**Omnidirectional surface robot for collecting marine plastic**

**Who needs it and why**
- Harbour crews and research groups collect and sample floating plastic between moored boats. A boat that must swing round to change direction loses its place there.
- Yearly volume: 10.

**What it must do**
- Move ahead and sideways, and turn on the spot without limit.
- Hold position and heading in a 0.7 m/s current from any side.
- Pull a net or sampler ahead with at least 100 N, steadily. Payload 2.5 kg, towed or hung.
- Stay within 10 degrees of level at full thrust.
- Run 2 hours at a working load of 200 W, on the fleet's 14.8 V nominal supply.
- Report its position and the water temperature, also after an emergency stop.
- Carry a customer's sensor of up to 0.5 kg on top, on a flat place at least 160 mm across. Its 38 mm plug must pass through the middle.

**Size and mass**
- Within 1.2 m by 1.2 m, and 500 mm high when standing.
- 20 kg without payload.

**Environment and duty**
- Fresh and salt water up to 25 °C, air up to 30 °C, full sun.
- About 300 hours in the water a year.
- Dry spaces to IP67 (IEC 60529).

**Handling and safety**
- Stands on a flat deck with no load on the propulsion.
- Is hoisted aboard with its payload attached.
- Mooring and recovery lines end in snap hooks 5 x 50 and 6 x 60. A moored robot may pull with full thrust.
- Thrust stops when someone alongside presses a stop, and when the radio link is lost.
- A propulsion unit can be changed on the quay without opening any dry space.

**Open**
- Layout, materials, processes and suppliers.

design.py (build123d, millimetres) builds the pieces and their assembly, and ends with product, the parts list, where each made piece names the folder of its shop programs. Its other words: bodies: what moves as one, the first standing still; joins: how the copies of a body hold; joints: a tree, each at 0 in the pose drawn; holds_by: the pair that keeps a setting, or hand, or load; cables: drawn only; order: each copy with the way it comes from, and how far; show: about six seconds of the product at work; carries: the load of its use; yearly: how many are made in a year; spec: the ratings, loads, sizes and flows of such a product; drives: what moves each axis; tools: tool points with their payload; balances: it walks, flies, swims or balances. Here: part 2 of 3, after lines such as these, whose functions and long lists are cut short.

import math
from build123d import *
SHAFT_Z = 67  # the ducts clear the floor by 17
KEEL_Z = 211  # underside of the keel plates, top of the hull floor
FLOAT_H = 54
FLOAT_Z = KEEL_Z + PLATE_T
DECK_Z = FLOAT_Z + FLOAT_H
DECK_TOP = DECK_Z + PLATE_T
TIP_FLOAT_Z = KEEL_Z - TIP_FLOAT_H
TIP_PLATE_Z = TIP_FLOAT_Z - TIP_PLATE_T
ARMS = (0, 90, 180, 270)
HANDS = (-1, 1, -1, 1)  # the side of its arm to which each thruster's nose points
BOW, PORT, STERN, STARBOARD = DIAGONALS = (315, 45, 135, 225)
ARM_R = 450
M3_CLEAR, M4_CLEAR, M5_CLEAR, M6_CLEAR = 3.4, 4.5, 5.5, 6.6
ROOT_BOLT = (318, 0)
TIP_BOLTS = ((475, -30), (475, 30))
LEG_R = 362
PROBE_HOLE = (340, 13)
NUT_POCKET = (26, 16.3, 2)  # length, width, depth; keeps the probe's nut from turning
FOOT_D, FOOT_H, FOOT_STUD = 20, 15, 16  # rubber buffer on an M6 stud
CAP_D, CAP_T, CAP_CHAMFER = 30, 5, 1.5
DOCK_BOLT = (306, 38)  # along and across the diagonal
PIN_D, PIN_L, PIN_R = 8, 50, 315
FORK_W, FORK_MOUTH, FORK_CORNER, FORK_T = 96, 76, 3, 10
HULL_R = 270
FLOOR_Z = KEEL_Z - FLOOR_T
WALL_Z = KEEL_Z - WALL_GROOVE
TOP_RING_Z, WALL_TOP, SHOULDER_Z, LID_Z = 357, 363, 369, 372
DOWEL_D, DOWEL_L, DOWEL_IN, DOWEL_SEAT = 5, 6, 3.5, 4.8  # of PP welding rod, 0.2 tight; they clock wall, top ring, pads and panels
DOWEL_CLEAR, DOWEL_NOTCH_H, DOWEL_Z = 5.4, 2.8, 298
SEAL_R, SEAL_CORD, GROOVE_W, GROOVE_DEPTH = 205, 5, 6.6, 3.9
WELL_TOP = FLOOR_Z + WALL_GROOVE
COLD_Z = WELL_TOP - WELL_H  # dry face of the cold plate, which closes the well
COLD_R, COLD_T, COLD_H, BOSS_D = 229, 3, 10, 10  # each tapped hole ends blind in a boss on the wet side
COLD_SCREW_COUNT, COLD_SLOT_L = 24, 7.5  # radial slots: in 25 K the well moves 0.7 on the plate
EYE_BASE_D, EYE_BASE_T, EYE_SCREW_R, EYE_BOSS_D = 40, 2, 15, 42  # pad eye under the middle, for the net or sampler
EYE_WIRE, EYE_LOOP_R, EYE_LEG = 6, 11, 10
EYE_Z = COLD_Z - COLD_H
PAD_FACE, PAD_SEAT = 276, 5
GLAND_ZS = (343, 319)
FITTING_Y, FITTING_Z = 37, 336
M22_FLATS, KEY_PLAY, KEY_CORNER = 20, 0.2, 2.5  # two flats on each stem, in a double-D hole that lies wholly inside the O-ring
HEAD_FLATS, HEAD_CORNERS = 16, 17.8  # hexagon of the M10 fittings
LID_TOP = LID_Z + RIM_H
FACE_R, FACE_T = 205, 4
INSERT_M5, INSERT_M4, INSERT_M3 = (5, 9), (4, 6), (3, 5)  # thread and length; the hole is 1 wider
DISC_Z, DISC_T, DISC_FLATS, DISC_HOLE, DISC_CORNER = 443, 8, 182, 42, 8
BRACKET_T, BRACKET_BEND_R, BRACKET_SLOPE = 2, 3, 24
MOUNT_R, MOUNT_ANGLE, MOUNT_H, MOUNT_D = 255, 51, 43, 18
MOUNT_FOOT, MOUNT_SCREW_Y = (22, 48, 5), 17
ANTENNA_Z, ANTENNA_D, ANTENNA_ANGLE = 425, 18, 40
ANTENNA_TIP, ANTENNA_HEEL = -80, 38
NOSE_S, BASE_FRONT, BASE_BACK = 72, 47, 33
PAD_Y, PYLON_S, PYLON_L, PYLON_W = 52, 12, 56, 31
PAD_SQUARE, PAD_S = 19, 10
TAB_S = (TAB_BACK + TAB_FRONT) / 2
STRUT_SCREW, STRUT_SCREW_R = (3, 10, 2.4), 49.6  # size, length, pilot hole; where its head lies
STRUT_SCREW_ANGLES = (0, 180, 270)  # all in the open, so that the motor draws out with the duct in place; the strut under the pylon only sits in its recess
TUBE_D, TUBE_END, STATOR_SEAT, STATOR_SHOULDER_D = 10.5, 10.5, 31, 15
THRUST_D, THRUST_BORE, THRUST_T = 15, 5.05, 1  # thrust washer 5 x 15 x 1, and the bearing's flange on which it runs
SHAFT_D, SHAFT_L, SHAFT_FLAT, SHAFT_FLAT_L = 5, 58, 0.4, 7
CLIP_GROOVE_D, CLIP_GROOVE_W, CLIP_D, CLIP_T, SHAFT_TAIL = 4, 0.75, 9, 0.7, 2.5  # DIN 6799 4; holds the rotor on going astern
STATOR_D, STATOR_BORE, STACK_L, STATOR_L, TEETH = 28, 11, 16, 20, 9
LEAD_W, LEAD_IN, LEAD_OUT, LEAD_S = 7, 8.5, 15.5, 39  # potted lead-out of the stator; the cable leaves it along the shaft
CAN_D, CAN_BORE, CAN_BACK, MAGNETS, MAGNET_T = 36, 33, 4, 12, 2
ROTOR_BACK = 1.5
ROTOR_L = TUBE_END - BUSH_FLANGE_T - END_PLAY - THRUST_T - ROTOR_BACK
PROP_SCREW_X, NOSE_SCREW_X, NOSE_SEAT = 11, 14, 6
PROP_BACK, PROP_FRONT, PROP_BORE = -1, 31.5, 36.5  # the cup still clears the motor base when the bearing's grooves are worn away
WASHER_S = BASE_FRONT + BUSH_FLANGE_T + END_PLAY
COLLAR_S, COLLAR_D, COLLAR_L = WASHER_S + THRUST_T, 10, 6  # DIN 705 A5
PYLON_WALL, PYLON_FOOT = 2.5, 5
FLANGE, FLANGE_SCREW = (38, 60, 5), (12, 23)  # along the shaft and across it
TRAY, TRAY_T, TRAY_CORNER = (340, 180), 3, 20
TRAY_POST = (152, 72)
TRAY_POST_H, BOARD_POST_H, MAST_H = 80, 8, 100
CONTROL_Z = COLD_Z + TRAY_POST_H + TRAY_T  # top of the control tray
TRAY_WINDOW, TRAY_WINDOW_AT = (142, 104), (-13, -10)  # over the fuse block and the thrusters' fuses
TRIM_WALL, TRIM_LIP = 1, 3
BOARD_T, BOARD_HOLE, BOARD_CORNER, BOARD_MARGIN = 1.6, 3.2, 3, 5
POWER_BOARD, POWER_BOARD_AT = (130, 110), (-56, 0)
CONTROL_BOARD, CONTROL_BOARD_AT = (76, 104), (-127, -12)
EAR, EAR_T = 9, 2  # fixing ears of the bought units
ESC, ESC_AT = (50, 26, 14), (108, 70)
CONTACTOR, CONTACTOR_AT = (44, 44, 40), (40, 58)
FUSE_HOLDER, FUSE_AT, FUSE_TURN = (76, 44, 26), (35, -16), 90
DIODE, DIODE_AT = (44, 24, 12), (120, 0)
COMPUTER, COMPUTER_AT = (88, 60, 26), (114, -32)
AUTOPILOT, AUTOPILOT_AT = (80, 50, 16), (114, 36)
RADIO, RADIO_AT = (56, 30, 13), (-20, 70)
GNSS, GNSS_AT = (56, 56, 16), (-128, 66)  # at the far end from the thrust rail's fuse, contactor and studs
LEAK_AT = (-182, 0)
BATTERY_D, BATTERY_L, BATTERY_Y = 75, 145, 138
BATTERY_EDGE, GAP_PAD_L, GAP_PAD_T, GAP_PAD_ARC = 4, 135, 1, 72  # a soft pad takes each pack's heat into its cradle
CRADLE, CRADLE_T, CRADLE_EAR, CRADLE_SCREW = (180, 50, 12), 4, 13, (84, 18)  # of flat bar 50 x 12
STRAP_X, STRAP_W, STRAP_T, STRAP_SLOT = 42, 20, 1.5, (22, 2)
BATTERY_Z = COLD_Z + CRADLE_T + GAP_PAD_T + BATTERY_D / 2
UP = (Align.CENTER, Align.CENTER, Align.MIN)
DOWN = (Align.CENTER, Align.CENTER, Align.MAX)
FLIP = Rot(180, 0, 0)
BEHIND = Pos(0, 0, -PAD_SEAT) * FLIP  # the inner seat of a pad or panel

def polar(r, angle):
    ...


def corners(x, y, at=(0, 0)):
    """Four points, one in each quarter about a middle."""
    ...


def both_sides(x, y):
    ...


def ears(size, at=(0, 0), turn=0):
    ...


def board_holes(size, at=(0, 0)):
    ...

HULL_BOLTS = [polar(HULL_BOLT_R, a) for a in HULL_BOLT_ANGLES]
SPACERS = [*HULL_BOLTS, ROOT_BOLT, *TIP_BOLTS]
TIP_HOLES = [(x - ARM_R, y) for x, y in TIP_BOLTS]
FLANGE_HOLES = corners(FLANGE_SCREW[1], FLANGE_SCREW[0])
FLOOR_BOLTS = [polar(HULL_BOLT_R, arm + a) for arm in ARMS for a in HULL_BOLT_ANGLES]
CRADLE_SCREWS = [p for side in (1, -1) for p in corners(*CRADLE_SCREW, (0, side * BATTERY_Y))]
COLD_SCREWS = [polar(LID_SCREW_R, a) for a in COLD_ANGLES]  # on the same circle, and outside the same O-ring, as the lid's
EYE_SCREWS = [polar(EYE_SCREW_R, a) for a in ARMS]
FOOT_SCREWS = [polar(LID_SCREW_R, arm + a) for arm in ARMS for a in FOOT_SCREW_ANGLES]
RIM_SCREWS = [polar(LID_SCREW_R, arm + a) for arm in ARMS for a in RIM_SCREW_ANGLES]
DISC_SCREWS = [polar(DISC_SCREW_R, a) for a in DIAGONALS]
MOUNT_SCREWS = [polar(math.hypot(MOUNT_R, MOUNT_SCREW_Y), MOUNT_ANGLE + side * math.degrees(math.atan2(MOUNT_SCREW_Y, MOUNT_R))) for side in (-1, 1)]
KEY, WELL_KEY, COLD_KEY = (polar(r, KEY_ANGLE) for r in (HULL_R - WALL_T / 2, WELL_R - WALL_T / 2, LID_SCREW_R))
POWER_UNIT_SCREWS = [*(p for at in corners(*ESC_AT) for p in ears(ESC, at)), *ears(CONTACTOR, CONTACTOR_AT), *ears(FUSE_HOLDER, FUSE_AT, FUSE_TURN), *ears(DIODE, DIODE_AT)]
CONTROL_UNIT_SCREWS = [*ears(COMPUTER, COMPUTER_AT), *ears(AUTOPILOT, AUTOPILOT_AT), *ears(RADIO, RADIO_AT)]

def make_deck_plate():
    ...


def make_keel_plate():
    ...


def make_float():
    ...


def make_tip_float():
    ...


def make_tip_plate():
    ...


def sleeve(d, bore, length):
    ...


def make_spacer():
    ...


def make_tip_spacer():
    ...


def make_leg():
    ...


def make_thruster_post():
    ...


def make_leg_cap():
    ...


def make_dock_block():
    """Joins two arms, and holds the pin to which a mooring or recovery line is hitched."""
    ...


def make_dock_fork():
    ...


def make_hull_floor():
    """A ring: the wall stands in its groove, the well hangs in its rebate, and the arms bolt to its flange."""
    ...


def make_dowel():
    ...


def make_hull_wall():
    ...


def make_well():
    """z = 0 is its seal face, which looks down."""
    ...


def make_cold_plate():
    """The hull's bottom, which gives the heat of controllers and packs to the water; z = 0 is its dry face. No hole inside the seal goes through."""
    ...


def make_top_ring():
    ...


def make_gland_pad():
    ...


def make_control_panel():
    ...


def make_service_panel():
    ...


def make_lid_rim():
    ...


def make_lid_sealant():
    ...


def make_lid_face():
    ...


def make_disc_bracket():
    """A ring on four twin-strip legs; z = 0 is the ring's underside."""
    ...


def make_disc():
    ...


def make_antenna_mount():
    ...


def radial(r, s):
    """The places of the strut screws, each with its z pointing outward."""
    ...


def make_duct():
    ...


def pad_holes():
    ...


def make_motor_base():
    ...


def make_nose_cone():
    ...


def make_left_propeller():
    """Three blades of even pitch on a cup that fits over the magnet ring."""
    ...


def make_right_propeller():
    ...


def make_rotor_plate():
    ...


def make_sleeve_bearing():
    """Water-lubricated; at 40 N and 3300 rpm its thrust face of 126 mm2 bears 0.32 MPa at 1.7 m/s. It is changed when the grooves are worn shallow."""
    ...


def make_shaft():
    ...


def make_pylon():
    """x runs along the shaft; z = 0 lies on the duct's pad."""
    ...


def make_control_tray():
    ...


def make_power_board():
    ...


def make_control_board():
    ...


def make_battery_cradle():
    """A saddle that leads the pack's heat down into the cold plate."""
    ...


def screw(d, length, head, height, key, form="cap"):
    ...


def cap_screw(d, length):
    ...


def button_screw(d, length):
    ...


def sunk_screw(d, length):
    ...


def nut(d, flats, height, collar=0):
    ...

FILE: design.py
def make_insert(d, length):
    with BuildPart() as part:
        Cylinder((d + 1) / 2, length, align=DOWN)
        Hole(d / 2)
    return part.part


def standoff(d, length, stud, flats):
    with BuildPart() as part:
        with BuildSketch():
            RegularPolygon(flats / 2, 6, major_radius=False)
        extrude(amount=length)
        Cylinder(d / 2, stud, align=DOWN)
        with Locations((0, 0, length)):
            Hole(d / 2, 2 * d)
    return part.part


def rod(d, length, edge, align=UP):
    with BuildPart() as part:
        Cylinder(d / 2, length, align=align)
        chamfer(part.edges().filter_by(GeomType.CIRCLE), edge)
    return part.part


def make_foot():
    with BuildPart() as part:
        Cylinder(FOOT_D / 2, FOOT_H, align=DOWN)
        fillet(part.edges().sort_by(Axis.Z)[0], 2)
        Cylinder(3, FOOT_STUD, align=UP)
    return part.part


def make_eye_bolt():
    with BuildPart() as part:
        Cylinder(3, 20, align=DOWN)
        Cone(8.5, 6, 5, align=UP)
        with Locations((0, 0, 16)):
            Torus(11, 3, rotation=(0, 90, 0))
    return part.part


def make_tow_eye():
    """A round pad eye; z = 0 is the face that it bears on."""
    crown = EYE_BASE_T + EYE_LEG
    with BuildPart() as part:
        with BuildSketch(Plane.XY.offset(crown)):
            with Locations((0, EYE_LOOP_R)):
                Circle(EYE_WIRE / 2)
        revolve(axis=Axis((0, 0, crown), (1, 0, 0)), revolution_arc=180)
        with Locations(*both_sides(0, EYE_LOOP_R)):
            Cylinder(EYE_WIRE / 2, crown, align=UP)
        Cylinder(EYE_BASE_D / 2, EYE_BASE_T, align=UP)
        with PolarLocations(EYE_SCREW_R, len(EYE_SCREWS), start_angle=45):
            Hole(M4_CLEAR / 2)
    return part.part


def o_ring(radius, cord):
    with BuildPart() as part:
        Torus(radius, cord / 2)
    return part.part


# ================================================================ bought: motor parts
def make_stator():
    middle = STATOR_SEAT - STATOR_L / 2
    with BuildPart() as part:
        with BuildSketch(Plane.XY.offset(middle)):  # pole shoes
            Circle(STATOR_D / 2)
            Circle(STATOR_D / 2 - 1.5, mode=Mode.SUBTRACT)
            with PolarLocations(STATOR_D / 2, TEETH, start_angle=90 + 180 / TEETH):
                Rectangle(6, 1.6, mode=Mode.SUBTRACT)
        extrude(amount=STACK_L / 2, both=True)
        with Locations((0, 0, middle)):
            Cylinder(STATOR_SHOULDER_D / 2 + 0.5, STATOR_L)
            with PolarLocations(10.2, TEETH, start_angle=90):  # coils
                Box(5.4, 5, STATOR_L)
        with Locations((0, (LEAD_IN + LEAD_OUT) / 2, STATOR_SEAT)):  # the lead-out stands on the coils' ends, clear of the magnets when the rear bearing is worn
            Box(LEAD_W, LEAD_OUT - LEAD_IN, LEAD_S - STATOR_SEAT, align=UP)
        Hole(STATOR_BORE / 2)
    return part.part


def make_magnet_ring():
    with BuildPart() as part:
        with Locations((0, 0, CAN_BACK)):
            Cylinder(CAN_D / 2, STATOR_SEAT - CAN_BACK, align=UP)
        Hole(CAN_BORE / 2)
        with Locations((0, 0, STATOR_SEAT - STATOR_L / 2)):
            with PolarLocations((CAN_BORE - MAGNET_T) / 2 + 0.1, MAGNETS):
                Box(MAGNET_T + 0.2, 6, STACK_L)
    return part.part


def make_clip():
    with BuildPart() as part:
        with BuildSketch():
            Circle(CLIP_D / 2)
            Circle(CLIP_GROOVE_D / 2, mode=Mode.SUBTRACT)
            Rectangle(CLIP_D, 0.85 * CLIP_GROOVE_D, align=(Align.MIN, Align.CENTER), mode=Mode.SUBTRACT)
        extrude(amount=CLIP_T)
    return part.part


def make_collar():
    with BuildPart() as part:
        Cylinder(COLLAR_D / 2, COLLAR_L, align=UP)
        Hole(SHAFT_D / 2 + 0.02)
        with Locations((0, 0, COLLAR_L / 2)):
            Cylinder(1.5, COLLAR_D, rotation=(90, 0, 0), align=UP, mode=Mode.SUBTRACT)
    return part.part


# ================================================================ bought: fittings in the wall; z = 0 is the face that they bear on
GLAND_OUT, GLAND_IN, GLAND_HEX = 18, 16, 6
PLUG_D, PLUG_L, SOCKET_NECK = 13, 16, 8  # the thrusters' bulkhead connectors
THRUSTER_CABLE_D, LEAD_D = 6, 4.5
FITTING_IN = 34
SWITCH_NECK, KNOB_OUT = 20, 30
STOP_TRAVEL = 4
RING_CORD, RING_GROOVE_W, RING_GROOVE_DEPTH = 1.5, 2, 1.15  # face seal round each stem


def ring_groove(stem):
    return sleeve(stem + 2 * RING_GROOVE_W, stem, RING_GROOVE_DEPTH)


def penetrator(bore, out=GLAND_OUT, neck=13):
    groove = ring_groove(10)
    with BuildPart() as part:
        with BuildSketch():
            RegularPolygon(HEAD_FLATS / 2, 6, major_radius=False)
            Circle(HEAD_CORNERS / 2, mode=Mode.INTERSECT)
        extrude(amount=GLAND_HEX)
        Cylinder(neck / 2, out, align=UP)
        chamfer(part.edges().group_by(Axis.Z)[-1], 1)
        Cylinder(5, GLAND_IN, align=DOWN)
        add(groove, mode=Mode.SUBTRACT)
        if bore:
            Hole(bore / 2)
    return part.part


def make_thruster_plug():
    with BuildPart() as part:
        Cylinder(PLUG_D / 2, PLUG_L, align=UP)
        chamfer(part.edges().sort_by(Axis.Z)[-1], 2)
        Cylinder(5, SOCKET_NECK + 1, align=UP, mode=Mode.SUBTRACT)
    return part.part


def make_probe():
    with BuildPart() as part:
        add(penetrator(0, 10))
        Cylinder(2.5, 20, align=UP)
    return part.part


def panel_fitting(d, height, edge):
    groove = ring_groove(22)
    with BuildPart() as part:
        Cylinder(d / 2, height, align=UP)
        fillet(part.edges().sort_by(Axis.Z)[-1], edge)
        with BuildSketch():
            Circle(11)
            Rectangle(M22_FLATS, d, mode=Mode.INTERSECT)
        extrude(amount=12 - FITTING_IN)
        Cylinder(9, FITTING_IN, align=DOWN)
        add(groove, mode=Mode.SUBTRACT)
    return part.part


def make_socket():
    with BuildPart() as part:
        add(panel_fitting(28, 4, 1))
        Cylinder(11, 14, align=UP)
        chamfer(part.edges().sort_by(Axis.Z)[-1], 1.5)
        with Locations((0, 0, 4)):
            with PolarLocations(11, 12):
                Cylinder(0.8, 7, align=UP)
    return part.part


def make_stop_body():
    with BuildPart() as part:
        add(panel_fitting(30, 8, 2))
        with Locations((0, 0, 8)):
            Hole(7.1, 8 + STOP_TRAVEL)
    return part.part


def make_stop_button():
    with BuildPart() as part:
        with Locations((0, 0, 8 + STOP_TRAVEL)):
            Cylinder(16, 10, align=UP)
        fillet(part.edges().sort_by(Axis.Z)[-1], 6)
        Cylinder(7, 8 + STOP_TRAVEL, align=UP)
    return part.part


def make_switch_body():
    with BuildPart() as part:
        add(panel_fitting(30, SWITCH_NECK, 1.5))
        with Locations((0, 0, SWITCH_NECK)):
            Hole(6.05, SWITCH_NECK)
        Cylinder(8.05, 3.1, mode=Mode.SUBTRACT)
    return part.part


def make_switch_knob():
    with BuildPart() as part:
        Cylinder(6, SWITCH_NECK, align=UP)
        Cylinder(8, 3)
        with Locations((0, 0, SWITCH_NECK)):
            Cylinder(10.5, 3, align=UP)
            with BuildSketch(Plane.XY.offset(SWITCH_NECK)):
                SlotOverall(20, 7, rotation=90)
        extrude(amount=KNOB_OUT - SWITCH_NECK)
    return part.part


def make_antenna():
    """It lies folded along x; z = 0 is its foot."""
    height = ANTENNA_Z - SHOULDER_Z - MOUNT_H
    with BuildPart() as part:
        with BuildSketch(Plane.XY.offset(height)):
            Polygon((ANTENNA_TIP, 0), (ANTENNA_TIP, ANTENNA_D / 2 - 1), (-14, ANTENNA_D / 2 - 1), (-12, ANTENNA_D / 2 + 1), (16, ANTENNA_D / 2 + 1), (18, 6), (26, 6), (26, 8), (ANTENNA_HEEL, 8), (ANTENNA_HEEL, 0), align=None)
        revolve(axis=Axis((0, 0, height), (1, 0, 0)))
        Cylinder(6, height, align=UP)
        Cylinder(2.5, 9, align=DOWN)
    return part.part


def make_antenna_cap():
    with BuildPart() as part:
        with Locations((0, 0, -4)):
            Cylinder(ANTENNA_D / 2 + 1.5, 10, align=UP)
        fillet(part.edges().sort_by(Axis.Z)[0], 3)
        Cylinder(ANTENNA_D / 2 - 1.25, 6, align=UP, mode=Mode.SUBTRACT)  # 3% under size
    return part.part


# ================================================================ bought: electrics
PLUG_H, GNSS_PLUG_Z = 6, 5


def unit(size, plugs, fins=0):
    """A cased unit with two fixing ears and its plugs (x, y, length, width) on top."""
    with BuildPart() as part:
        with BuildSketch():
            RectangleRounded(*size[:2], 3)
        extrude(amount=size[2])
        chamfer(part.edges().group_by(Axis.Z)[-1], 1)
        with BuildSketch():
            SlotOverall(size[0] + 2 * EAR, EAR)
        extrude(amount=EAR_T)
        if fins:
            with Locations((0, 0, size[2])):
                with GridLocations(5, 1, fins, 1):
                    Box(2.5, size[1], 3, align=DOWN, mode=Mode.SUBTRACT)
        for x, y, length, width in plugs:
            with Locations((x, y, size[2] - 3)):
                Box(length, width, PLUG_H + 3, align=UP)
        with Locations(*ears(size)):
            Hole(M3_CLEAR / 2)
    return part.part


ESC_PLUGS = {"power": (-19, 0, 8, 16), "signal": (-10, 0, 4, 9), "motor": (17, 0, 10, 18)}
CONTACTOR_PLUGS = {"in": (10, -6, 14, 14), "out": (-10, -6, 14, 14), "coil": (-13, 14, 10, 6)}
FUSE_PLUGS = {"in": (-28, 0, 14, 20), "out": (28, 0, 14, 16), "logic": (8, -15, 8, 8), "charge": (-8, -15, 8, 8)}
DIODE_PLUGS = {"in": (14, 0, 8, 10), "out": (-14, 0, 8, 10)}
COMPUTER_PLUGS = {"power": (-37, -10, 5, 10), "usb": (-37, 16, 6, 13), "ethernet": (35, 16, 12, 15), "probe": (35, -14, 5, 10)}
AUTOPILOT_PLUGS = {"outputs": (-33, 6, 8, 28), "power": (-33, -17, 5, 12), "usb": (-16, -19, 10, 5), "radio": (-16, 19, 10, 5), "gnss": (2, 19, 12, 5)}
RADIO_PLUGS = {"data": (21, -4, 5, 12), "aerial": (21, 8, 7, 7)}


def make_gnss():
    """Two ears keep its compass in line with the hull."""
    with BuildPart() as part:
        Cylinder(GNSS[0] / 2, GNSS[2], align=UP)
        fillet(part.edges().sort_by(Axis.Z)[-1], 6)
        with BuildSketch():
            SlotOverall(GNSS[0] + 2 * EAR, EAR)
        extrude(amount=EAR_T)
        with Locations((0, -GNSS[0] / 2, GNSS_PLUG_Z)):
            Box(12, 8, 6)
        with Locations(*ears(GNSS)):
            Hole(M3_CLEAR / 2)
    return part.part


def make_leak_probe():
    with BuildPart() as part:
        with BuildSketch():
            with Locations((0, 10)):
                SlotOverall(32, 11, rotation=90)
        extrude(amount=CRADLE_T)
        with Locations((0, 18, 0)):
            Box(8, 8, 10, align=UP)
        Hole(M4_CLEAR / 2)
    return part.part


def make_edge_strip():
    """A channel round the window through which the leads pass."""
    with BuildPart() as part:
        for grow, half, mode in ((TRIM_LIP, TRAY_T / 2 + TRIM_WALL, Mode.ADD), (-TRIM_WALL, TRAY_T, Mode.SUBTRACT)):
            with BuildSketch():
                RectangleRounded(*(side + 2 * grow for side in TRAY_WINDOW), TRAY_CORNER / 2 + grow)
            extrude(amount=half, both=True, mode=mode)
        with BuildSketch():
            Rectangle(*TRAY)
            RectangleRounded(*TRAY_WINDOW, TRAY_CORNER / 2, mode=Mode.SUBTRACT)
        extrude(amount=TRAY_T / 2, both=True, mode=Mode.SUBTRACT)
    return part.part


def make_battery():
    with BuildPart() as part:
        Cylinder(BATTERY_D / 2, BATTERY_L, rotation=(0, 90, 0))
        fillet(part.edges().filter_by(GeomType.CIRCLE), BATTERY_EDGE)
        with Locations((BATTERY_L / 2, 0, 0)):
            Box(24, 22, 11)
    return part.part


def make_gap_pad():
    """As the straps squeeze it, about the pack's axis."""
    with BuildPart() as part:
        with BuildSketch(Plane.YZ):
            Circle(BATTERY_D / 2 + GAP_PAD_T)
            Circle(BATTERY_D / 2, mode=Mode.SUBTRACT)
            Polygon((0, 0), *(polar(BATTERY_D, 270 + side * GAP_PAD_ARC / 2) for side in (-1, 1)), align=None, mode=Mode.INTERSECT)
        extrude(amount=GAP_PAD_L / 2, both=True)
    return part.part


def make_strap():
    """Under the cradle, and taut from its edges up to the pack."""
    with BuildPart() as part:
        with BuildSketch(Plane.YZ):
            for grow, mode in ((STRAP_T, Mode.ADD), (0, Mode.SUBTRACT)):
                radius, x, y = BATTERY_D / 2 + grow, CRADLE[1] / 2 + grow, COLD_Z + STRAP_SLOT[1] - BATTERY_Z - grow
                touch = polar(radius, math.degrees(math.atan2(y, x) + math.acos(radius / math.hypot(x, y))))
                with BuildLine():
                    Polyline((-touch[0], touch[1]), (-x, y), (x, y), touch)
                    ThreePointArc(touch, (0, radius), (-touch[0], touch[1]))
                make_face(mode=mode)
        extrude(amount=STRAP_W / 2, both=True)
    return part.part


# ================================================================ places
QUARTERS = [Rot(0, 0, a) for a in ARMS]
GAPS = [Rot(0, 0, a) for a in DIAGONALS]
THRUSTERS = [quarter * Location(Plane((ARM_R, 0, SHAFT_Z), (-hand, 0, 0), (0, hand, 0))) for quarter, hand in zip(QUARTERS, HANDS)]
PYLONS = [quarter * Pos(ARM_R, 0, SHAFT_Z + PAD_Y) * Rot(0, 0, 90 * hand) for quarter, hand in zip(QUARTERS, HANDS)]
TIPS = [quarter * Pos(ARM_R, 0, 0) for quarter in QUARTERS]
MOUNT = Rot(0, 0, MOUNT_ANGLE) * Pos(MOUNT_R, 0, SHOULDER_Z)
ANTENNA = Pos(*polar(MOUNT_R, MOUNT_ANGLE), SHOULDER_Z + MOUNT_H) * Rot(0, 0, ANTENNA_ANGLE)
WASHER_T, DISC_SPRING_T, COLD_WASHER_T = 1.6, 0.8, 1


def spots(points, z, frames=(Location(),), turn=Location()):
    return [frame * Pos(x, y, z) * turn for frame in frames for x, y in points]


def on_wall(angle, across, z):
    """On the face of a pad or panel, z pointing outward."""
    return Rot(0, 0, angle) * Location(Plane((PAD_FACE, across, z), (0, 1, 0), (1, 0, 0)))


def under_bolts(drop):
    """Below the hull, root and dock bolts, pointing down."""
    return [*spots(HULL_BOLTS, FLOOR_Z - drop, QUARTERS, FLIP), *spots([ROOT_BOLT], KEEL_Z - drop, QUARTERS, FLIP), *spots(both_sides(*DOCK_BOLT), KEEL_Z - FORK_T - drop, GAPS, FLIP)]


def under_tips(drop):
    return spots(TIP_BOLTS, TIP_PLATE_Z - drop, QUARTERS, FLIP)


DOWELS = [Pos(*KEY, WALL_Z - DOWEL_IN), Pos(*KEY, WALL_TOP + DOWEL_IN) * FLIP, *(on_wall(a, 0, DOWEL_Z) * Pos(0, 0, HULL_R - PAD_FACE + DOWEL_IN) * FLIP for a in ARMS + DIAGONALS)]
DOWELS += [Pos(*WELL_KEY, WELL_TOP + DOWEL_IN) * FLIP, Pos(*COLD_KEY, COLD_Z + DOWEL_IN) * FLIP]
CABLE_GLANDS = [on_wall(a, 0, GLAND_ZS[0]) for a in ARMS]
LEAD_GLANDS = [on_wall(ARMS[0], 0, GLAND_ZS[1]), on_wall(PORT, -FITTING_Y, GLAND_ZS[0])]  # probe, antenna
BLANKS = [*(on_wall(a, 0, GLAND_ZS[1]) for a in ARMS[1:]), on_wall(STERN, -FITTING_Y, GLAND_ZS[0])]
VENT = on_wall(BOW, -FITTING_Y, GLAND_ZS[0])
SWITCH = on_wall(STARBOARD, -FITTING_Y, FITTING_Z)
CHARGE, SERVICE, STOP, LAMP = (on_wall(a, FITTING_Y, FITTING_Z) for a in DIAGONALS)  # service socket and stop button
PROBE = Pos(*PROBE_HOLE, KEEL_Z) * FLIP
M10_PLACES, M22_PLACES = [*CABLE_GLANDS, *LEAD_GLANDS, *BLANKS, VENT], [CHARGE, SERVICE, STOP, LAMP, SWITCH]
IN_GROOVE = Pos(0, 0, RING_GROOVE_DEPTH / 2)
ESCS = spots(corners(*ESC_AT), COLD_Z)
FUSE_BLOCK = Pos(*FUSE_AT, COLD_Z) * Rot(0, 0, FUSE_TURN)
BOARD_SPOTS = [*spots(board_holes(POWER_BOARD, POWER_BOARD_AT), COLD_Z), *spots(board_holes(CONTROL_BOARD, CONTROL_BOARD_AT), CONTROL_Z)]
EYE = Pos(0, 0, EYE_Z) * Rot(0, 0, PORT) * FLIP  # its loop lies fore and aft
PAIR = (-1, 1)


def copies(piece, places):
    return [piece.moved(place) for place in places]


if __name__ == "__main__":
    assembly = Compound(children=[
        Pos(0, 0, FLOOR_Z) * make_hull_floor(),  # Hull floor-1
        Pos(0, 0, WALL_Z) * make_hull_wall(),  # Hull wall-1
        Pos(0, 0, TOP_RING_Z) * make_top_ring(),  # Top ring-1
        Pos(0, 0, COLD_Z) * make_well(),  # Well-1
        *copies(make_gland_pad(), [on_wall(a, 0, WALL_TOP) for a in ARMS]),  # Gland pad
        *copies(make_service_panel(), [on_wall(a, 0, WALL_TOP) for a in (BOW, PORT, STERN)]),  # Service panel
        on_wall(STARBOARD, 0, WALL_TOP) * make_control_panel(),  # Control panel-1
        *copies(make_dowel(), DOWELS),  # Dowel
        *copies(make_insert(*INSERT_M4), spots(MOUNT_SCREWS, SHOULDER_Z)),  # Insert M4
        *copies(make_insert(*INSERT_M5), [*spots(FOOT_SCREWS + RIM_SCREWS, LID_Z), ANTENNA]),  # Insert M5
        *copies(make_insert(*INSERT_M5), spots(COLD_SCREWS, COLD_Z, turn=FLIP)),  # Well insert
        Pos(0, 0, COLD_Z + GROOVE_DEPTH / 2) * o_ring(SEAL_R, SEAL_CORD),  # Well seal-1
        Pos(0, 0, COLD_Z) * make_cold_plate(),  # Cold plate-1
        *copies(sleeve(10, 5.3, COLD_WASHER_T), spots(COLD_SCREWS, COLD_Z - COLD_T, turn=FLIP)),  # Plate washer
        *copies(button_screw(5, 12), spots(COLD_SCREWS, COLD_Z - COLD_T - COLD_WASHER_T, turn=FLIP)),  # Plate screw
        EYE * make_tow_eye(),  # Tow eye-1
        *copies(button_screw(4, 8), spots(EYE_SCREWS, EYE_Z - EYE_BASE_T, turn=FLIP)),  # Eye screw
        *copies(make_keel_plate(), spots([(0, 0)], KEEL_Z, QUARTERS)),  # Keel plate
        *copies(make_float(), spots([(0, 0)], FLOAT_Z, QUARTERS)),  # Float
        *copies(make_deck_plate(), spots([(0, 0)], DECK_Z, QUARTERS)),  # Deck plate
        *copies(make_spacer(), spots(SPACERS, FLOAT_Z, QUARTERS)),  # Spacer
        *copies(make_leg(), spots([(LEG_R, 0)], KEEL_Z, QUARTERS)),  # Leg
        *copies(make_foot(), spots([(LEG_R, 0)], FOOT_H, QUARTERS)),  # Foot
        *copies(make_leg_cap(), spots([(LEG_R, 0)], DECK_TOP, QUARTERS)),  # Leg cap
        *copies(sunk_screw(6, 25), spots([(LEG_R, 0)], DECK_TOP + CAP_T, QUARTERS)),  # Leg screw
        *copies(make_dock_block(), spots([(0, 0)], FLOAT_Z, GAPS)),  # Dock block
        *copies(rod(PIN_D, PIN_L, 0.8), spots([(PIN_R, 0)], FLOAT_Z + (FLOAT_H - PIN_L) / 2, GAPS)),  # Tow pin
        *copies(make_dock_fork(), spots([(0, 0)], KEEL_Z - FORK_T, GAPS)),  # Dock fork
        *copies(sunk_screw(6, 90), spots(HULL_BOLTS, DECK_TOP, QUARTERS)),  # Hull bolt
        *copies(cap_screw(6, 80), spots([ROOT_BOLT], DECK_TOP + WASHER_T, QUARTERS)),  # Root bolt
        *copies(cap_screw(6, 140), spots(TIP_BOLTS, DECK_TOP + WASHER_T, QUARTERS)),  # Tip bolt
        *copies(sunk_screw(6, 90), spots(both_sides(*DOCK_BOLT), DECK_TOP, GAPS)),  # Dock bolt
        *copies(sleeve(12, 6.4, WASHER_T), spots([ROOT_BOLT, *TIP_BOLTS], DECK_TOP, QUARTERS)),  # Head washer
        *copies(sleeve(18, 6.4, WASHER_T), under_bolts(0) + under_tips(0)),  # Washer M6
        *copies(sleeve(18, 6.2, DISC_SPRING_T), under_bolts(WASHER_T) + under_tips(WASHER_T)),  # Disc spring
        *copies(nut(6, 10, 5.2, 1.8), under_bolts(WASHER_T + DISC_SPRING_T)),  # Nut M6
        *copies(nut(6, 10, 5.2, 1.8), under_tips(WASHER_T + DISC_SPRING_T)),  # Tip nut
        *copies(make_tip_float(), spots([(0, 0)], TIP_FLOAT_Z, TIPS)),  # Tip float
        *copies(make_tip_spacer(), spots(TIP_HOLES, TIP_FLOAT_Z, TIPS)),  # Tip spacer
        *copies(make_tip_plate(), spots([(0, 0)], TIP_PLATE_Z, TIPS)),  # Tip plate
        *copies(make_thruster_post(), spots([(0, 0)], KEEL_Z, TIPS)),  # Thruster post
        *copies(button_screw(6, 16), spots([(0, 0)], TIP_PLATE_Z, TIPS, FLIP)),  # Post screw
        *copies(make_eye_bolt(), [Pos(*polar(ARM_R, a), DECK_TOP) for a in ARMS]),  # Eye bolt
        *copies(make_pylon(), PYLONS),  # Pylon
        *copies(sunk_screw(4, 16), spots(FLANGE_HOLES, TIP_FLOAT_Z, TIPS)),  # Flange screw
        *copies(nut(4, 7, 3.2, 1.8), spots(FLANGE_HOLES, TIP_PLATE_Z - FLANGE[2], TIPS, FLIP)),  # Flange nut
        *copies(cap_screw(3, 10), spots(corners(PAD_SQUARE / 2, PAD_SQUARE / 2, (PAD_S, 0)), PYLON_FOOT, PYLONS)),  # Pad screw
        *copies(make_duct(), THRUSTERS),  # Duct
        *copies(make_insert(*INSERT_M3), [t * p for t in THRUSTERS for p in pad_holes()]),  # Duct insert
        *copies(make_motor_base(), THRUSTERS),  # Motor base
        *copies(make_insert(*INSERT_M3), spots([(side * NOSE_SCREW_X, 0) for side in PAIR], BASE_FRONT, THRUSTERS)),  # Base insert
        *copies(screw(*STRUT_SCREW[:2], 2 * STRUT_SCREW[0], 0, 2, "sunk"), [t * p for t in THRUSTERS for p in radial(STRUT_SCREW_R, TAB_S)]),  # Strut screw
        *copies(make_sleeve_bearing(), [t * p for t in THRUSTERS for p in (Pos(0, 0, BASE_FRONT), Pos(0, 0, TUBE_END) * FLIP)]),  # Sleeve bearing
        *copies(make_stator(), THRUSTERS),  # Stator
        *copies(make_nose_cone(), THRUSTERS),  # Nose cone
        *copies(cap_screw(3, 12), spots([(side * NOSE_SCREW_X, 0) for side in PAIR], BASE_FRONT + NOSE_SEAT, THRUSTERS)),  # Nose screw
        *copies(make_magnet_ring(), THRUSTERS),  # Magnet ring
        *copies(make_rotor_plate(), spots([(0, 0)], ROTOR_BACK, THRUSTERS)),  # Rotor plate
        *copies(make_shaft(), spots([(0, 0)], ROTOR_BACK - SHAFT_TAIL, THRUSTERS)),  # Shaft
        *copies(make_clip(), spots([(0, 0)], ROTOR_BACK - CLIP_T, THRUSTERS)),  # Shaft clip
        *copies(sleeve(THRUST_D, THRUST_BORE, THRUST_T), [t * Pos(0, 0, s) for t in THRUSTERS for s in (WASHER_S, ROTOR_BACK + ROTOR_L)]),  # Thrust washer
        *copies(make_collar(), spots([(0, 0)], COLLAR_S, THRUSTERS)),  # Shaft collar
        *copies(rod(3, 3, 0.3, DOWN), spots([(0, SHAFT_FLAT - SHAFT_D / 2 - 3)], COLLAR_S + COLLAR_L / 2, THRUSTERS, Rot(90, 0, 0))),  # Set screw
        *copies(make_right_propeller(), THRUSTERS[0::2]),  # Right propeller
        *copies(make_left_propeller(), THRUSTERS[1::2]),  # Left propeller
        *copies(button_screw(3, 8), spots([(side * PROP_SCREW_X, 0) for side in PAIR], PROP_BACK, THRUSTERS, FLIP)),  # Propeller screw
        *copies(penetrator(0, GLAND_HEX + SOCKET_NECK, 10), CABLE_GLANDS),  # Thruster socket
        *copies(make_thruster_plug(), spots([(0, 0)], GLAND_HEX, CABLE_GLANDS)),  # Thruster plug
        *copies(penetrator(LEAD_D + 0.1), LEAD_GLANDS),  # Lead penetrator
        *copies(penetrator(0, 9), BLANKS),  # Blank
        VENT * penetrator(0, 12),  # Vent-1
        PROBE * make_probe(),  # Water probe-1
        *copies(nut(10, 16, 5), [*(p * BEHIND for p in M10_PLACES), Pos(*PROBE_HOLE, FLOAT_Z - NUT_POCKET[2]) * Rot(0, 0, 90)]),  # Nut M10
        *copies(o_ring(6, RING_CORD), [p * IN_GROOVE for p in M10_PLACES]),  # Gland seal
        CHARGE * make_socket(),  # Charging socket-1
        SERVICE * make_socket(),  # Service socket-1
        STOP * make_stop_body(),  # Stop switch-1
        STOP * make_stop_button(),  # Stop button-1
        LAMP * panel_fitting(28, 16, 12),  # Lamp-1
        *copies(nut(22, 26, 4), [p * BEHIND for p in M22_PLACES]),  # Nut M22
        *copies(o_ring(12, RING_CORD), [p * IN_GROOVE for p in M22_PLACES]),  # Fitting seal
        SWITCH * make_switch_body(),  # Main switch-1
        SWITCH * make_switch_knob(),  # Switch knob-1
        MOUNT * make_antenna_mount(),  # Antenna mount-1
        ANTENNA * make_antenna(),  # Antenna-1
        ANTENNA * Pos(ANTENNA_TIP, 0, ANTENNA_Z - SHOULDER_Z - MOUNT_H) * Rot(0, 90, 0) * make_antenna_cap(),  # Antenna cap-1
        *copies(button_screw(4, 10), [*spots(CRADLE_SCREWS + [LEAK_AT], COLD_Z + CRADLE_T), *spots(MOUNT_SCREWS, SHOULDER_Z + MOUNT_FOOT[2]), *spots(corners(*TRAY_POST), CONTROL_Z)]),  # Screw M4
        *copies(standoff(4, TRAY_POST_H, 6, 8), spots(corners(*TRAY_POST), COLD_Z)),  # Tray post
        Pos(0, 0, CONTROL_Z - TRAY_T) * make_control_tray(),  # Control tray-1
        Pos(*TRAY_WINDOW_AT, CONTROL_Z - TRAY_T / 2) * make_edge_strip(),  # Edge strip-1
        *copies(standoff(3, BOARD_POST_H, 5, 5.5), BOARD_SPOTS),  # Board post
        Pos(*POWER_BOARD_AT, COLD_Z + BOARD_POST_H) * make_power_board(),  # Power board-1

        Pos(*CONTROL_BOARD_AT, CONTROL_Z + BOARD_POST_H) * make_control_board(),  # Control board-1
        *copies(button_screw(3, 6), [p * Pos(0, 0, BOARD_POST_H + BOARD_T) for p in BOARD_SPOTS]),  # Board screw
        *copies(unit(ESC, ESC_PLUGS.values(), 3), ESCS),  # Speed controller
        Pos(*CONTACTOR_AT, COLD_Z) * unit(CONTACTOR, CONTACTOR_PLUGS.values()),  # Contactor-1
        FUSE_BLOCK * unit(FUSE_HOLDER, FUSE_PLUGS.values()),  # Main fuse-1
        Pos(*DIODE_AT, COLD_Z) * unit(DIODE, DIODE_PLUGS.values(), 3),  # Charge diode-1
        Pos(*COMPUTER_AT, CONTROL_Z) * unit(COMPUTER, COMPUTER_PLUGS.values(), 11),  # Computer-1
        Pos(*AUTOPILOT_AT, CONTROL_Z) * unit(AUTOPILOT, AUTOPILOT_PLUGS.values()),  # Autopilot-1
        Pos(*RADIO_AT, CONTROL_Z) * unit(RADIO, RADIO_PLUGS.values(), 6),  # Radio-1
        *copies(button_screw(3, 6), [*spots(POWER_UNIT_SCREWS, COLD_Z + EAR_T), *spots(CONTROL_UNIT_SCREWS, CONTROL_Z + EAR_T), *spots(ears(GNSS, GNSS_AT), CONTROL_Z + MAST_H + EAR_T)]),  # Unit screw
        *copies(standoff(3, MAST_H, 5, 5.5), spots(ears(GNSS, GNSS_AT), CONTROL_Z)),  # Mast
        Pos(*GNSS_AT, CONTROL_Z + MAST_H) * make_gnss(),  # Satellite receiver-1
        Pos(*LEAK_AT, COLD_Z) * make_leak_probe(),  # Leak probe-1
        *copies(make_battery_cradle(), spots(both_sides(0, -BATTERY_Y), COLD_Z)),  # Battery cradle
        *copies(make_gap_pad(), spots(both_sides(0, -BATTERY_Y), BATTERY_Z)),  # Gap pad
        *copies(make_battery(), spots(both_sides(0, -BATTERY_Y), BATTERY_Z)),  # Battery
        *copies(make_strap(), spots(corners(STRAP_X, BATTERY_Y), BATTERY_Z)),  # Battery strap
        Pos(0, 0, LID_Z - GROOVE_DEPTH / 2) * o_ring(SEAL_R, SEAL_CORD),  # Lid seal-1
        Pos(0, 0, LID_Z) * make_lid_rim(),  # Lid rim-1
        Pos(0, 0, LID_TOP - FACE_T) * make_lid_face(),  # Lid face-1
        Pos(0, 0, LID_TOP) * make_lid_sealant(),  # Lid sealant-1
        *copies(sunk_screw(5, 30), spots(RIM_SCREWS, LID_TOP)),  # Rim screw
        Pos(0, 0, DISC_Z - BRACKET_T) * make_disc_bracket(),  # Disc bracket-1
        *copies(button_screw(5, 30), spots(FOOT_SCREWS, LID_TOP + BRACKET_T)),  # Bracket screw
        Pos(0, 0, DISC_Z) * make_disc(),  # Disc-1
        *copies(sunk_screw(4, 16), spots(DISC_SCREWS, DISC_Z + DISC_T)),  # Disc screw
        *copies(nut(4, 7, 3.2, 1.8), spots(DISC_SCREWS, DISC_Z - BRACKET_T, turn=FLIP)),  # Disc nut
    ])


# ================================================================ product
def made(name, material, finish):
    return {name: {"folder": name.lower().replace(" ", "_"), "material": material, "finish": finish}}


def thread(male, d, pitch, start, end):
    return {"male": male, "d": d, "pitch": pitch, "from": [0, 0, start], "to": [0, 0, end]}


def bought(name, material, finish, grams, *threads):
    return {"bought": name, "material": material, "finish": finish, "grams": grams, **({"threads": list(threads)} if threads else {})}


def a4(name, finish="stainless steel"):
    return {"bought": name, "material": "stainless steel 316", "finish": finish}


def post(d, pitch, length, stud, grams):
    return bought(f"hexagon stand-off M{d} x {length}, male and female", "aluminium 6061-T6", "aluminium", grams, thread(True, d, pitch, 0, -stud), thread(False, d, pitch, length, length - 2 * d))


BLACK, WHITE, BLUE = "#19191b plastic", "#f2f2ee plastic", "#2a62c4 plastic"
ANODISED, DARK = "#1c1c1f paint", "blackened steel"
M10_STEM, M22_STEM = thread(True, 10, 1.5, 0, -GLAND_IN), thread(True, 22, 1, 0, 12 - FITTING_IN)
MAIN_SWITCH, STOP_SWITCH = "rotary selector switch 24 V 6 A IP67, M22 with two flats, two positions 90 degrees apart, with detent", "emergency stop switch 24 V 5 A IP67, M22 with two flats, latching, two contacts normally closed"

pieces = {
    **made("Hull floor", "PP", BLACK), **made("Hull wall", "PP", BLACK), **made("Top ring", "PP", BLACK), **made("Well", "PP", BLACK),
    **made("Gland pad", "PP", BLACK), **made("Service panel", "PP", BLACK), **made("Control panel", "PP", BLACK), **made("Dowel", "PP", BLACK),
    **made("Keel plate", "acetal (POM)", BLACK), **made("Deck plate", "acetal (POM)", BLACK), **made("Dock fork", "HDPE", BLACK), **made("Disc", "HDPE", "#2c2c2e plastic"),
    **made("Float", "foam", "#e0661c plastic"), **made("Tip float", "foam", "#d4801e plastic"),  # rigid closed-cell foam, dyed through, not a soft one
    **made("Spacer", "acetal (POM)", BLACK), **made("Tip spacer", "acetal (POM)", BLACK),
    **made("Leg", "aluminium 6061-T6", "aluminium"), **made("Leg cap", "aluminium 6061-T6", "aluminium"), **made("Thruster post", "aluminium 6061-T6", "aluminium"),
    **made("Tip plate", "aluminium 5052-H32", "black paint"), **made("Dock block", "PA12", BLACK), **made("Pylon", "PA12", BLACK),
    **made("Duct", "PA12", BLACK), **made("Motor base", "PA12", BLACK), **made("Nose cone", "PA12", BLACK),
    **made("Right propeller", "PA12", BLUE), **made("Left propeller", "PA12", BLUE),
    **made("Rotor plate", "aluminium 6061-T6", "aluminium"), **made("Shaft", "stainless steel 316", "stainless steel"),
    **made("Sleeve bearing", "acetal (POM)", "#d8d0a8 plastic"),  # the bearing grade that is filled with PTFE
    **made("Antenna mount", "PA12", BLACK), **made("Battery cradle", "aluminium 6061-T6", "aluminium"),
    **made("Cold plate", "aluminium 6061-T6", "aluminium"), **made("Control tray", "aluminium 5052-H32", "aluminium"),
    **made("Power board", "FR4", "green plastic"), **made("Control board", "FR4", "green plastic"),
    **made("Lid rim", "ASA", WHITE), **made("Lid face", "acrylic", "#2c2a72 plastic"), **made("Disc bracket", "aluminium 5052-H32", "#e6e6e4 paint"),
    "Insert M4": {"bought": "INSERT M4x6"}, "Insert M5": {"bought": "INSERT M5x9"}, "Duct insert": {"bought": "INSERT M3x5"}, "Base insert": {"bought": "INSERT M3x5"},
    "Well insert": {"bought": "INSERT M5x9"}, "Plate screw": a4("ISO7380 M5x12"), "Plate washer": {"bought": "NYLON M5"}, "Eye screw": a4("ISO7380 M4x8"),
    "Well seal": {"bought": "ORING 405x5", "material": "rubber NBR"},  # 50 Shore A
    "Tow eye": bought("round pad eye 6 mm, base 40, four holes, A4", "stainless steel 316", "stainless steel", 32),
    "Foot": bought("rubber buffer 20 x 15 with stud M6 x 16, A4", "rubber EPDM", "black rubber", 12, thread(True, 6, 1, 0, FOOT_STUD)), "Tow pin": a4("ISO2338 8x50"),
    "Lid seal": {"bought": "ORING 405x5", "material": "rubber NBR"}, "Gland seal": {"bought": "ORING 10.5x1.5", "material": "rubber NBR"}, "Fitting seal": {"bought": "ORING 22.5x1.5", "material": "rubber NBR"},  # the lid's is 50 Shore A
    "Leg screw": a4("ISO10642 M6x25"), "Hull bolt": a4("ISO10642 M6x90", DARK), "Dock bolt": a4("ISO10642 M6x90", DARK), "Root bolt": a4("ISO4762 M6x80"), "Tip bolt": a4("ISO4762 M6x140"),
    "Head washer": a4("ISO7089 M6"), "Washer M6": bought("large washer ISO 7093 M6, A4", "stainless steel 316", "stainless steel", 2.8), "Nut M6": a4("ISO7040 M6"), "Tip nut": a4("ISO7040 M6"), "Post screw": a4("ISO7380 M6x16"),
    "Disc spring": bought("disc spring washer DIN 2093 18 x 6.2 x 0.8, free height 1.3, about 900 N when flat", "stainless spring steel 301", "stainless steel", 1.4),
    "Lid sealant": bought("MS polymer adhesive sealant, white, cured in place", "rubber", "white rubber", 66),
    "Flange screw": a4("ISO10642 M4x16"), "Flange nut": a4("ISO10511 M4"), "Pad screw": a4("ISO4762 M3x10"), "Nose screw": a4("ISO4762 M3x12"),
    "Shaft clip": a4("DIN6799 4"), "Set screw": a4("ISO4026 M3x3"), "Propeller screw": a4("ISO7380 M3x8"), "Nut M10": a4("ISO4035 M10"),
    "Screw M4": a4("ISO7380 M4x10"), "Board screw": a4("ISO7380 M3x6"), "Unit screw": a4("ISO7380 M3x6"),
    "Rim screw": a4("ISO10642 M5x30"), "Bracket screw": a4("ISO7380 M5x30"), "Disc screw": a4("ISO10642 M4x16", DARK), "Disc nut": a4("ISO10511 M4"),
    "Eye bolt": bought("eye bolt M6 x 20, A4", "stainless steel 316", "stainless steel", 24, thread(True, 6, 1, 0, -20)),
    "Strut screw": bought("countersunk thread-forming screw for plastics 3 x 10, A4", "stainless steel 316", "stainless steel", 0.6, thread(True, 3, -1.3, -1.5, -STRUT_SCREW[1])),
    "Thrust washer": bought("thrust washer 5 x 15 x 1, A4, polished to Ra 0.2", "stainless steel 316", "stainless steel", 1.2),
    "Shaft collar": bought("shaft collar DIN 705 A5, A4", "stainless steel 316", "stainless steel", 2.6, {"male": False, "d": 3, "pitch": 0.5, "from": [0, -COLLAR_D / 2, COLLAR_L / 2], "to": [0, -SHAFT_D / 2, COLLAR_L / 2]}),
    "Stator": bought("frameless brushless motor stator 2816, 9 teeth, 350 rpm/V, 16 V 24 A, potted in epoxy", "copper", "copper", 58),
    "Magnet ring": bought("frameless outer rotor 36 x 27, 12 coated neodymium magnets", "stainless steel 430", "dark grey paint", 50),
    "Thruster socket": bought("bulkhead socket M10 IP68, hexagon 16, 3 poles, keyed, 25 A, with pigtail", "aluminium 6061-T6", ANODISED, 12, M10_STEM, thread(True, 10, 1, GLAND_HEX, GLAND_HEX + SOCKET_NECK)),
    "Thruster plug": bought("cable plug IP68, 3 poles, keyed, 25 A, with locking sleeve M10 x 1, for 6 mm cable", "aluminium 6061-T6", ANODISED, 6, thread(False, 10, 1, 0, SOCKET_NECK + 1)),
    "Lead penetrator": bought("cable penetrator gland M10 for 4.5 mm cable", "aluminium 6061-T6", ANODISED, 10, M10_STEM),
    "Blank": bought("blank penetrator M10", "aluminium 6061-T6", ANODISED, 8, M10_STEM),
    "Vent": bought("pressure-equalising vent M10 with IP67 membrane", "aluminium 6061-T6", ANODISED, 9, M10_STEM),
    "Water probe": bought("water temperature sensor M10, 3.3 V, I2C, with potted lead", "stainless steel 316", "stainless steel", 22, M10_STEM),
    "Charging socket": bought("charging socket M22 with two flats, IP68, 2 poles, 30 V 15 A, with cap", "PA6-GF30", BLACK, 28, M22_STEM),
    "Service socket": bought("Ethernet socket M22 with two flats, IP68, with cap", "PA6-GF30", BLACK, 24, M22_STEM),
    "Stop switch": bought(STOP_SWITCH, "PA6-GF30", "yellow plastic", 30, M22_STEM), "Stop button": bought(STOP_SWITCH, "PA6-GF30", "red plastic", 10),
    "Lamp": bought("LED signal lamp M22 with two flats, IP67, 12 V 1 W", "PA6-GF30", WHITE, 20, M22_STEM),
    "Nut M22": bought("panel nut M22 x 1", "PA6-GF30", BLACK, 2, thread(False, 22, 1, 0, 4)),
    "Main switch": bought(MAIN_SWITCH, "PA6-GF30", BLACK, 34, M22_STEM), "Switch knob": bought(MAIN_SWITCH, "PA6-GF30", BLACK, 6),
    "Antenna": bought("stub antenna 868 MHz on a folding foot M5", "ASA", WHITE, 45, thread(True, 5, 0.8, 0, -9)),
    "Antenna cap": bought("end cap 16 mm", "rubber EPDM", "black rubber", 3),
    "Tray post": post(4, 0.7, TRAY_POST_H, 6, 12), "Board post": post(3, 0.5, BOARD_POST_H, 5, 0.6), "Mast": post(3, 0.5, MAST_H, 5, 7),
    "Speed controller": bought("reversible brushless speed controller 7 to 26 V 30 A, sensorless, with settable phase-current limit and temperature cut-back, in a finned case that is cooled through its flat base", "aluminium 6061-T6", "#24509c paint", 40),
    "Contactor": bought("contactor 100 A 48 V, normally open, coil 12 V 0.4 A", "PA6-GF30", BLACK, 150),
    "Main fuse": bought("covered fuse block 32 V with a MIDI fuse 80 A and blade fuses 15 A and 5 A", "PA6-GF30", "#8c1c18 plastic", 110),
    "Charge diode": bought("ideal diode module 9 to 36 V 15 A, blocks reverse current and reverse polarity", "aluminium 6061-T6", "aluminium", 25),
    "Computer": bought("single-board computer 5 V 7 W in a finned case", "aluminium 6061-T6", "dark grey paint", 150),
    "Autopilot": bought("autopilot with inertial unit, 5 V 2 W", "ABS", "#3a3a3e plastic", 40),
    "Radio": bought("radio modem 868 MHz, 5 V 2 W", "aluminium 6061-T6", "aluminium", 30),
    "Satellite receiver": bought("GNSS receiver with compass, 5 V 0.5 W", "ABS", BLACK, 36),
    "Leak probe": bought("leak sensor probe with sponge tip, 5 V", "ABS", "#24509c plastic", 3),
    "Battery": bought("lithium-ion battery pack 14.8 V 18 Ah 90 A, with protection board, fuse, thermistor and XT90 plug", "PVC", "#2a5fb0 plastic", 1150),
    "Gap pad": bought("thermal gap pad 135 x 48 x 1.25, 3 W/mK, self-adhesive on one side", "silicone", "#8fa8c0 plastic", 20),
    "Edge strip": bought("self-gripping edge grommet strip for 3 mm sheet", "TPE", BLACK, 6),
    "Battery strap": bought("hook-and-loop strap 20 x 330", "fabric", "black fabric", 7),
}

AXES = ("port fore", "port aft", "starboard aft", "starboard fore")
TOP, BELOW = (0, 0, 1), (0, 0, -1)


def at(place, x=0, y=0, z=0):
    return [round(v, 3) for v in (place * Pos(x, y, z)).position]


def way(place, z=1):
    return [round(b - a, 5) for a, b in zip(place.position, (place * Pos(0, 0, z)).position)]


def some(name, count=1, batch=0, skip=0):
    """The copies of one batch, such as the seven spacers of one arm."""
    return [f"{name}-{skip + batch * count + k + 1}" for k in range(count)]


def put(names, origin=None, travel=0):
    step = {"put": [names] if isinstance(names, str) else names}
    return {**step, "from": list(origin), "travel": travel} if origin else step


def group(name, steps, origin, travel):
    return [{"group": name, "steps": steps}, put("@" + name, origin, travel)]


def outward(angle):
    return [round(v, 5) for v in (*polar(1, angle), 0)]


def propeller_of(k):
    return f"{('Right', 'Left')[k % 2]} propeller-{k // 2 + 1}"


def turning(k):
    return [*(f"{name}-{k + 1}" for name in ("Rotor plate", "Magnet ring", "Shaft", "Shaft clip", "Shaft collar", "Set screw")), *some("Thrust washer", 2, k), propeller_of(k), *some("Propeller screw", 2, k)]


PANELS = ("Service panel-1", "Service panel-2", "Service panel-3", "Control panel-1")
PADS = (*some("Gland pad", 4), *PANELS)
GLANDS = list(zip([*some("Thruster socket", 4), *some("Lead penetrator", 2), *some("Blank", 4), "Vent-1"], M10_PLACES))
FITTINGS = list(zip([["Charging socket-1"], ["Service socket-1"], ["Stop switch-1", "Stop button-1"], ["Lamp-1"], ["Main switch-1", "Switch knob-1"]], M22_PLACES))

joins = [
    ["Hull wall-1", "Hull floor-1", "weld"],  # hot-gas weld with 3 mm PP rod, all round from inside
    ["Top ring-1", "Hull wall-1", "weld"],  # all round from inside; the outer seam is grooved, welded and dressed flush as well, before the pads go on
    ["Well-1", "Hull floor-1", "weld"],  # in its rebate, all round from below
    *[[pad, onto, "weld"] for pad in PADS for onto in ("Hull wall-1", "Top ring-1")],  # each on its dowel and against its lug, welded all round
    *[[dowel, into, "press"] for dowel, into in zip(some("Dowel", len(DOWELS)), ("Hull floor-1", "Top ring-1", *PADS, "Hull floor-1", "Well-1"))],
    *[[insert, "Well-1", "press"] for insert in some("Well insert", COLD_SCREW_COUNT)],  # all inserts are knurled and melted in
    *[[insert, "Top ring-1", "press"] for insert in (*some("Insert M4", 2), *some("Insert M5", 16))],
    ["Insert M5-17", "Antenna mount-1", "press"], ["Antenna cap-1", "Antenna-1", "press"],
    ["Lid face-1", "Lid rim-1", "glue"], ["Lid sealant-1", "Lid rim-1", "glue"], ["Lid sealant-1", "Lid face-1", "glue"],  # in the sun the face moves 0.43: 17% of the joint, 22% of the bed
    *[[f"Battery strap-{k + 1}", f"Battery-{k // 2 + 1}", "tie"] for k in range(4)],  # closed by hook and loop
    *[[f"Gap pad-{n}", f"Battery cradle-{n}", "glue"] for n in (1, 2)],  # by its own adhesive
    *[join for k in range(4) for join in (
        [f"Tow pin-{k + 1}", f"Dock block-{k + 1}", "press"],  # and shut in between keel and deck
        *[[insert, f"Duct-{k + 1}", "press"] for insert in some("Duct insert", 4, k)],
        *[[part, f"Motor base-{k + 1}", "press"] for part in (*some("Base insert", 2, k), *some("Sleeve bearing", 2, k))],  # rotor and collar shut the bearings in
        [f"Stator-{k + 1}", f"Motor base-{k + 1}", "glue"],
        [f"Shaft-{k + 1}", f"Rotor plate-{k + 1}", "press"],
        [f"Thrust washer-{2 * k + 1}", f"Shaft collar-{k + 1}", "glue"], [f"Thrust washer-{2 * k + 2}", f"Rotor plate-{k + 1}", "glue"],  # epoxy, so that only their polished faces slide
        [f"Magnet ring-{k + 1}", f"Rotor plate-{k + 1}", "glue"])],
]
# Set screws, propeller screws, pad screws, and all that screws into legs and posts take a medium threadlocker, which also seals the bare threads; A4 heads on aluminium are bedded in barrier paste.
# So do the screws of the cold plate and the tow eye. Every nut of a wall fitting takes a threadlocker that is safe for plastics; flats or a hexagon take the hand's torque.
# Speed controllers, charge diode, contactor and cradles are bedded on the cold plate in thermal paste.
# Frame nuts are self-locking, and are tightened until their disc springs lie flat, about 1.1 N m; over 500 N remain after the plastic has crept and cooled by 25 K.
# Each rotor is balanced with its propeller. Each stator's cable is threaded through the motor base, and then takes its plug.


def doweled(name, k):
    return [put(name), put(f"Dowel-{k + 1}", way(DOWELS[k]), 10)]


def hull_steps():
    return [
        *doweled("Hull floor-1", 0), put("Hull wall-1", TOP, 10), *group("top ring", doweled("Top ring-1", 1), TOP, 15),
        *[step for k, (pad, a) in enumerate(zip(PADS, ARMS + DIAGONALS)) for step in group(f"pad {k + 1}", doweled(pad, k + 2), outward(a), 20)],
        put(f"Dowel-{len(DOWELS) - 1}", BELOW, 10), *group("well", doweled("Well-1", len(DOWELS) - 1), BELOW, 15),
        put([*some("Insert M4", 2), *some("Insert M5", 16)], TOP, 15), put(some("Well insert", COLD_SCREW_COUNT), BELOW, 15),
    ]


def washers(count, skip=0):
    return [put(some(name, count, skip=skip), BELOW, 22) for name in ("Washer M6", "Disc spring")]


def arm_steps(k):
    n, skip = k + 1, len(FLOOR_BOLTS)
    probe = [put("Water probe-1", BELOW, 25), put(f"Nut M10-{len(GLANDS) + 1}", TOP, 15)] if k == 0 else []
    return group(f"arm {n}", [
        put(f"Keel plate-{n}"), *probe, put(f"Float-{n}", TOP, 20), put(some("Spacer", len(SPACERS), k), TOP, 60), put(f"Deck plate-{n}", TOP, 10),
        put(f"Head washer-{3 * k + 1}", TOP, 10), put(f"Root bolt-{n}", TOP, 85), *washers(1, skip + k), put(f"Nut M6-{skip + n}", BELOW, 15),
        put(f"Leg-{n}", BELOW, 70), put(f"Foot-{n}", BELOW, 20), put(f"Leg cap-{n}", TOP, 10), put(f"Leg screw-{n}", TOP, 30),
    ], outward(ARMS[k]), 150)


def frame_steps():
    hull, dock = len(FLOOR_BOLTS), len(FLOOR_BOLTS) + 4
    return [
        *[step for k in range(4) for step in arm_steps(k)],
        put(some("Hull bolt", hull), TOP, 95), *washers(hull), put(some("Nut M6", hull), BELOW, 20),
        *[step for k in range(4) for step in group(f"dock {k + 1}", [put(f"Dock block-{k + 1}"), put(f"Tow pin-{k + 1}", TOP, 55)], outward(DIAGONALS[k]), 70)],
        put(some("Dock bolt", 8), TOP, 95), put(some("Dock fork", 4), BELOW, 25), *washers(8, dock), put(some("Nut M6", 8, skip=dock), BELOW, 20),
    ]


def thruster_steps(k):
    n, nose, tail = k + 1, way(THRUSTERS[k]), way(THRUSTERS[k], -1)
    rotor = [put(f"Rotor plate-{n}"), put(f"Shaft-{n}", nose, 15), put(f"Shaft clip-{n}", way(THRUSTERS[k] * Rot(0, -90, 0)), 10), put(f"Thrust washer-{2 * n}", nose, 55), put(f"Magnet ring-{n}", nose, 55), put(propeller_of(k), tail, 40), put(some("Propeller screw", 2, k), tail, 12)]
    return [*group(f"thruster {n}", [
        put(f"Motor base-{n}"), put([*some("Base insert", 2, k), f"Sleeve bearing-{2 * k + 1}"], nose, 10), put(f"Stator-{n}", tail, 50), put(f"Sleeve bearing-{2 * k + 2}", tail, 10),
        *group(f"rotor {n}", rotor, tail, 55),
        *group(f"collar {n}", [put(f"Shaft collar-{n}"), put(f"Thrust washer-{2 * k + 1}", tail, 5)], nose, 12), put(f"Set screw-{n}", BELOW, 8), put(f"Nose cone-{n}", nose, 15), put(some("Nose screw", 2, k), nose, 30),
        *group(f"duct {n}", [put(f"Duct-{n}"), put(some("Duct insert", 4, k), TOP, 10)], tail, 50),
        *[put(name, way(THRUSTERS[k] * place), 15) for name, place in zip(some("Strut screw", len(STRUT_SCREW_ANGLES), k), radial(STRUT_SCREW_R, TAB_S))],
        put(f"Pylon-{n}", TOP, 10), put(some("Pad screw", 4, k), TOP, 55),
        *group(f"post {n}", [put(f"Tip plate-{n}"), put(f"Thruster post-{n}", TOP, 10), put(f"Post screw-{n}", BELOW, 20)], TOP, 10),
        put(some("Flange screw", 4, k), TOP, 20), put(some("Flange nut", 4, k), BELOW, 10), put(f"Tip float-{n}", TOP, 115), put(some("Tip spacer", 2, k), TOP, 55),
    ], BELOW, 65),
        put(f"Eye bolt-{n}", TOP, 25), put(some("Head washer", 2, skip=3 * k + 1), TOP, 10), put(some("Tip bolt", 2, k), TOP, 150), *washers(2, len(under_bolts(0)) + 2 * k), put(some("Tip nut", 2, k), BELOW, 20)]


def sealed(names, ring, place, travel):
    """A fitting takes its O-ring on the bench, and goes into the wall from outside."""
    return group(ring.lower(), [put(names), put(ring, way(place, -1), travel)], way(place), travel)


def through_hatch(names, place):
    """Down through the open hatch, then outward onto the wall."""
    return {**put(names), "path": [way(place, -130), [0, 0, 70]]}


def fitting_steps():
    return [
        *[step for k, (name, place) in enumerate(GLANDS) for step in (*sealed(name, f"Gland seal-{k + 1}", place, 25), through_hatch(f"Nut M10-{k + 1}", place))],
        *[step for k, (names, place) in enumerate(FITTINGS) for step in (*sealed(names, f"Fitting seal-{k + 1}", place, 40), through_hatch(f"Nut M22-{k + 1}", place))],
        *[put(name, way(place), 15) for name, place in zip(some("Thruster plug", 4), CABLE_GLANDS)],
    ]


def cradle_steps(k):
    return group(f"cradle {k + 1}", [put(f"Battery cradle-{k + 1}"), put(f"Gap pad-{k + 1}", TOP, 15), put(f"Battery-{k + 1}", TOP, 30), {"put": some("Battery strap", 2, k), "in_place": "tied"}], TOP, 20)  # hook and loop


def electric_steps():
    """The cold plate is fitted out on the bench and goes in from below; all that stands on it also lifts out through the hatch."""
    return [
        put("Well seal-1", BELOW, 10),
        *group("cold plate", [
            put("Cold plate-1"), put("Tow eye-1", BELOW, 10), put(some("Eye screw", len(EYE_SCREWS)), BELOW, 30),
            put([*some("Board post", 4), *some("Speed controller", 4), "Contactor-1", "Main fuse-1", "Charge diode-1", "Leak probe-1"], TOP, 15), put(some("Unit screw", len(POWER_UNIT_SCREWS)), TOP, 50),
            put("Power board-1", TOP, 20), put(some("Board screw", 4), TOP, 20), *cradle_steps(0), *cradle_steps(1), put(some("Screw M4", 9), TOP, 90), put(some("Tray post", 4), TOP, 15)], BELOW, 90),
        put(some("Plate washer", COLD_SCREW_COUNT), BELOW, 10), put(some("Plate screw", COLD_SCREW_COUNT), BELOW, 20),
        *group("control tray", [
            put("Control tray-1"), {"put": ["Edge strip-1"], "in_place": "wound"},  # pushed on round the edge
            put([*some("Board post", 4, 1), "Computer-1", "Autopilot-1", "Radio-1"], TOP, 15), put(some("Unit screw", len(CONTROL_UNIT_SCREWS), skip=len(POWER_UNIT_SCREWS)), TOP, 40),
            put("Control board-1", TOP, 20), put(some("Board screw", 4, 1), TOP, 20), put(some("Mast", 2), TOP, 15)], TOP, 140),
        put(some("Screw M4", 4, skip=11), TOP, 135), put("Satellite receiver-1", TOP, 30), put(some("Unit screw", 2, skip=len(POWER_UNIT_SCREWS + CONTROL_UNIT_SCREWS)), TOP, 30),
    ]
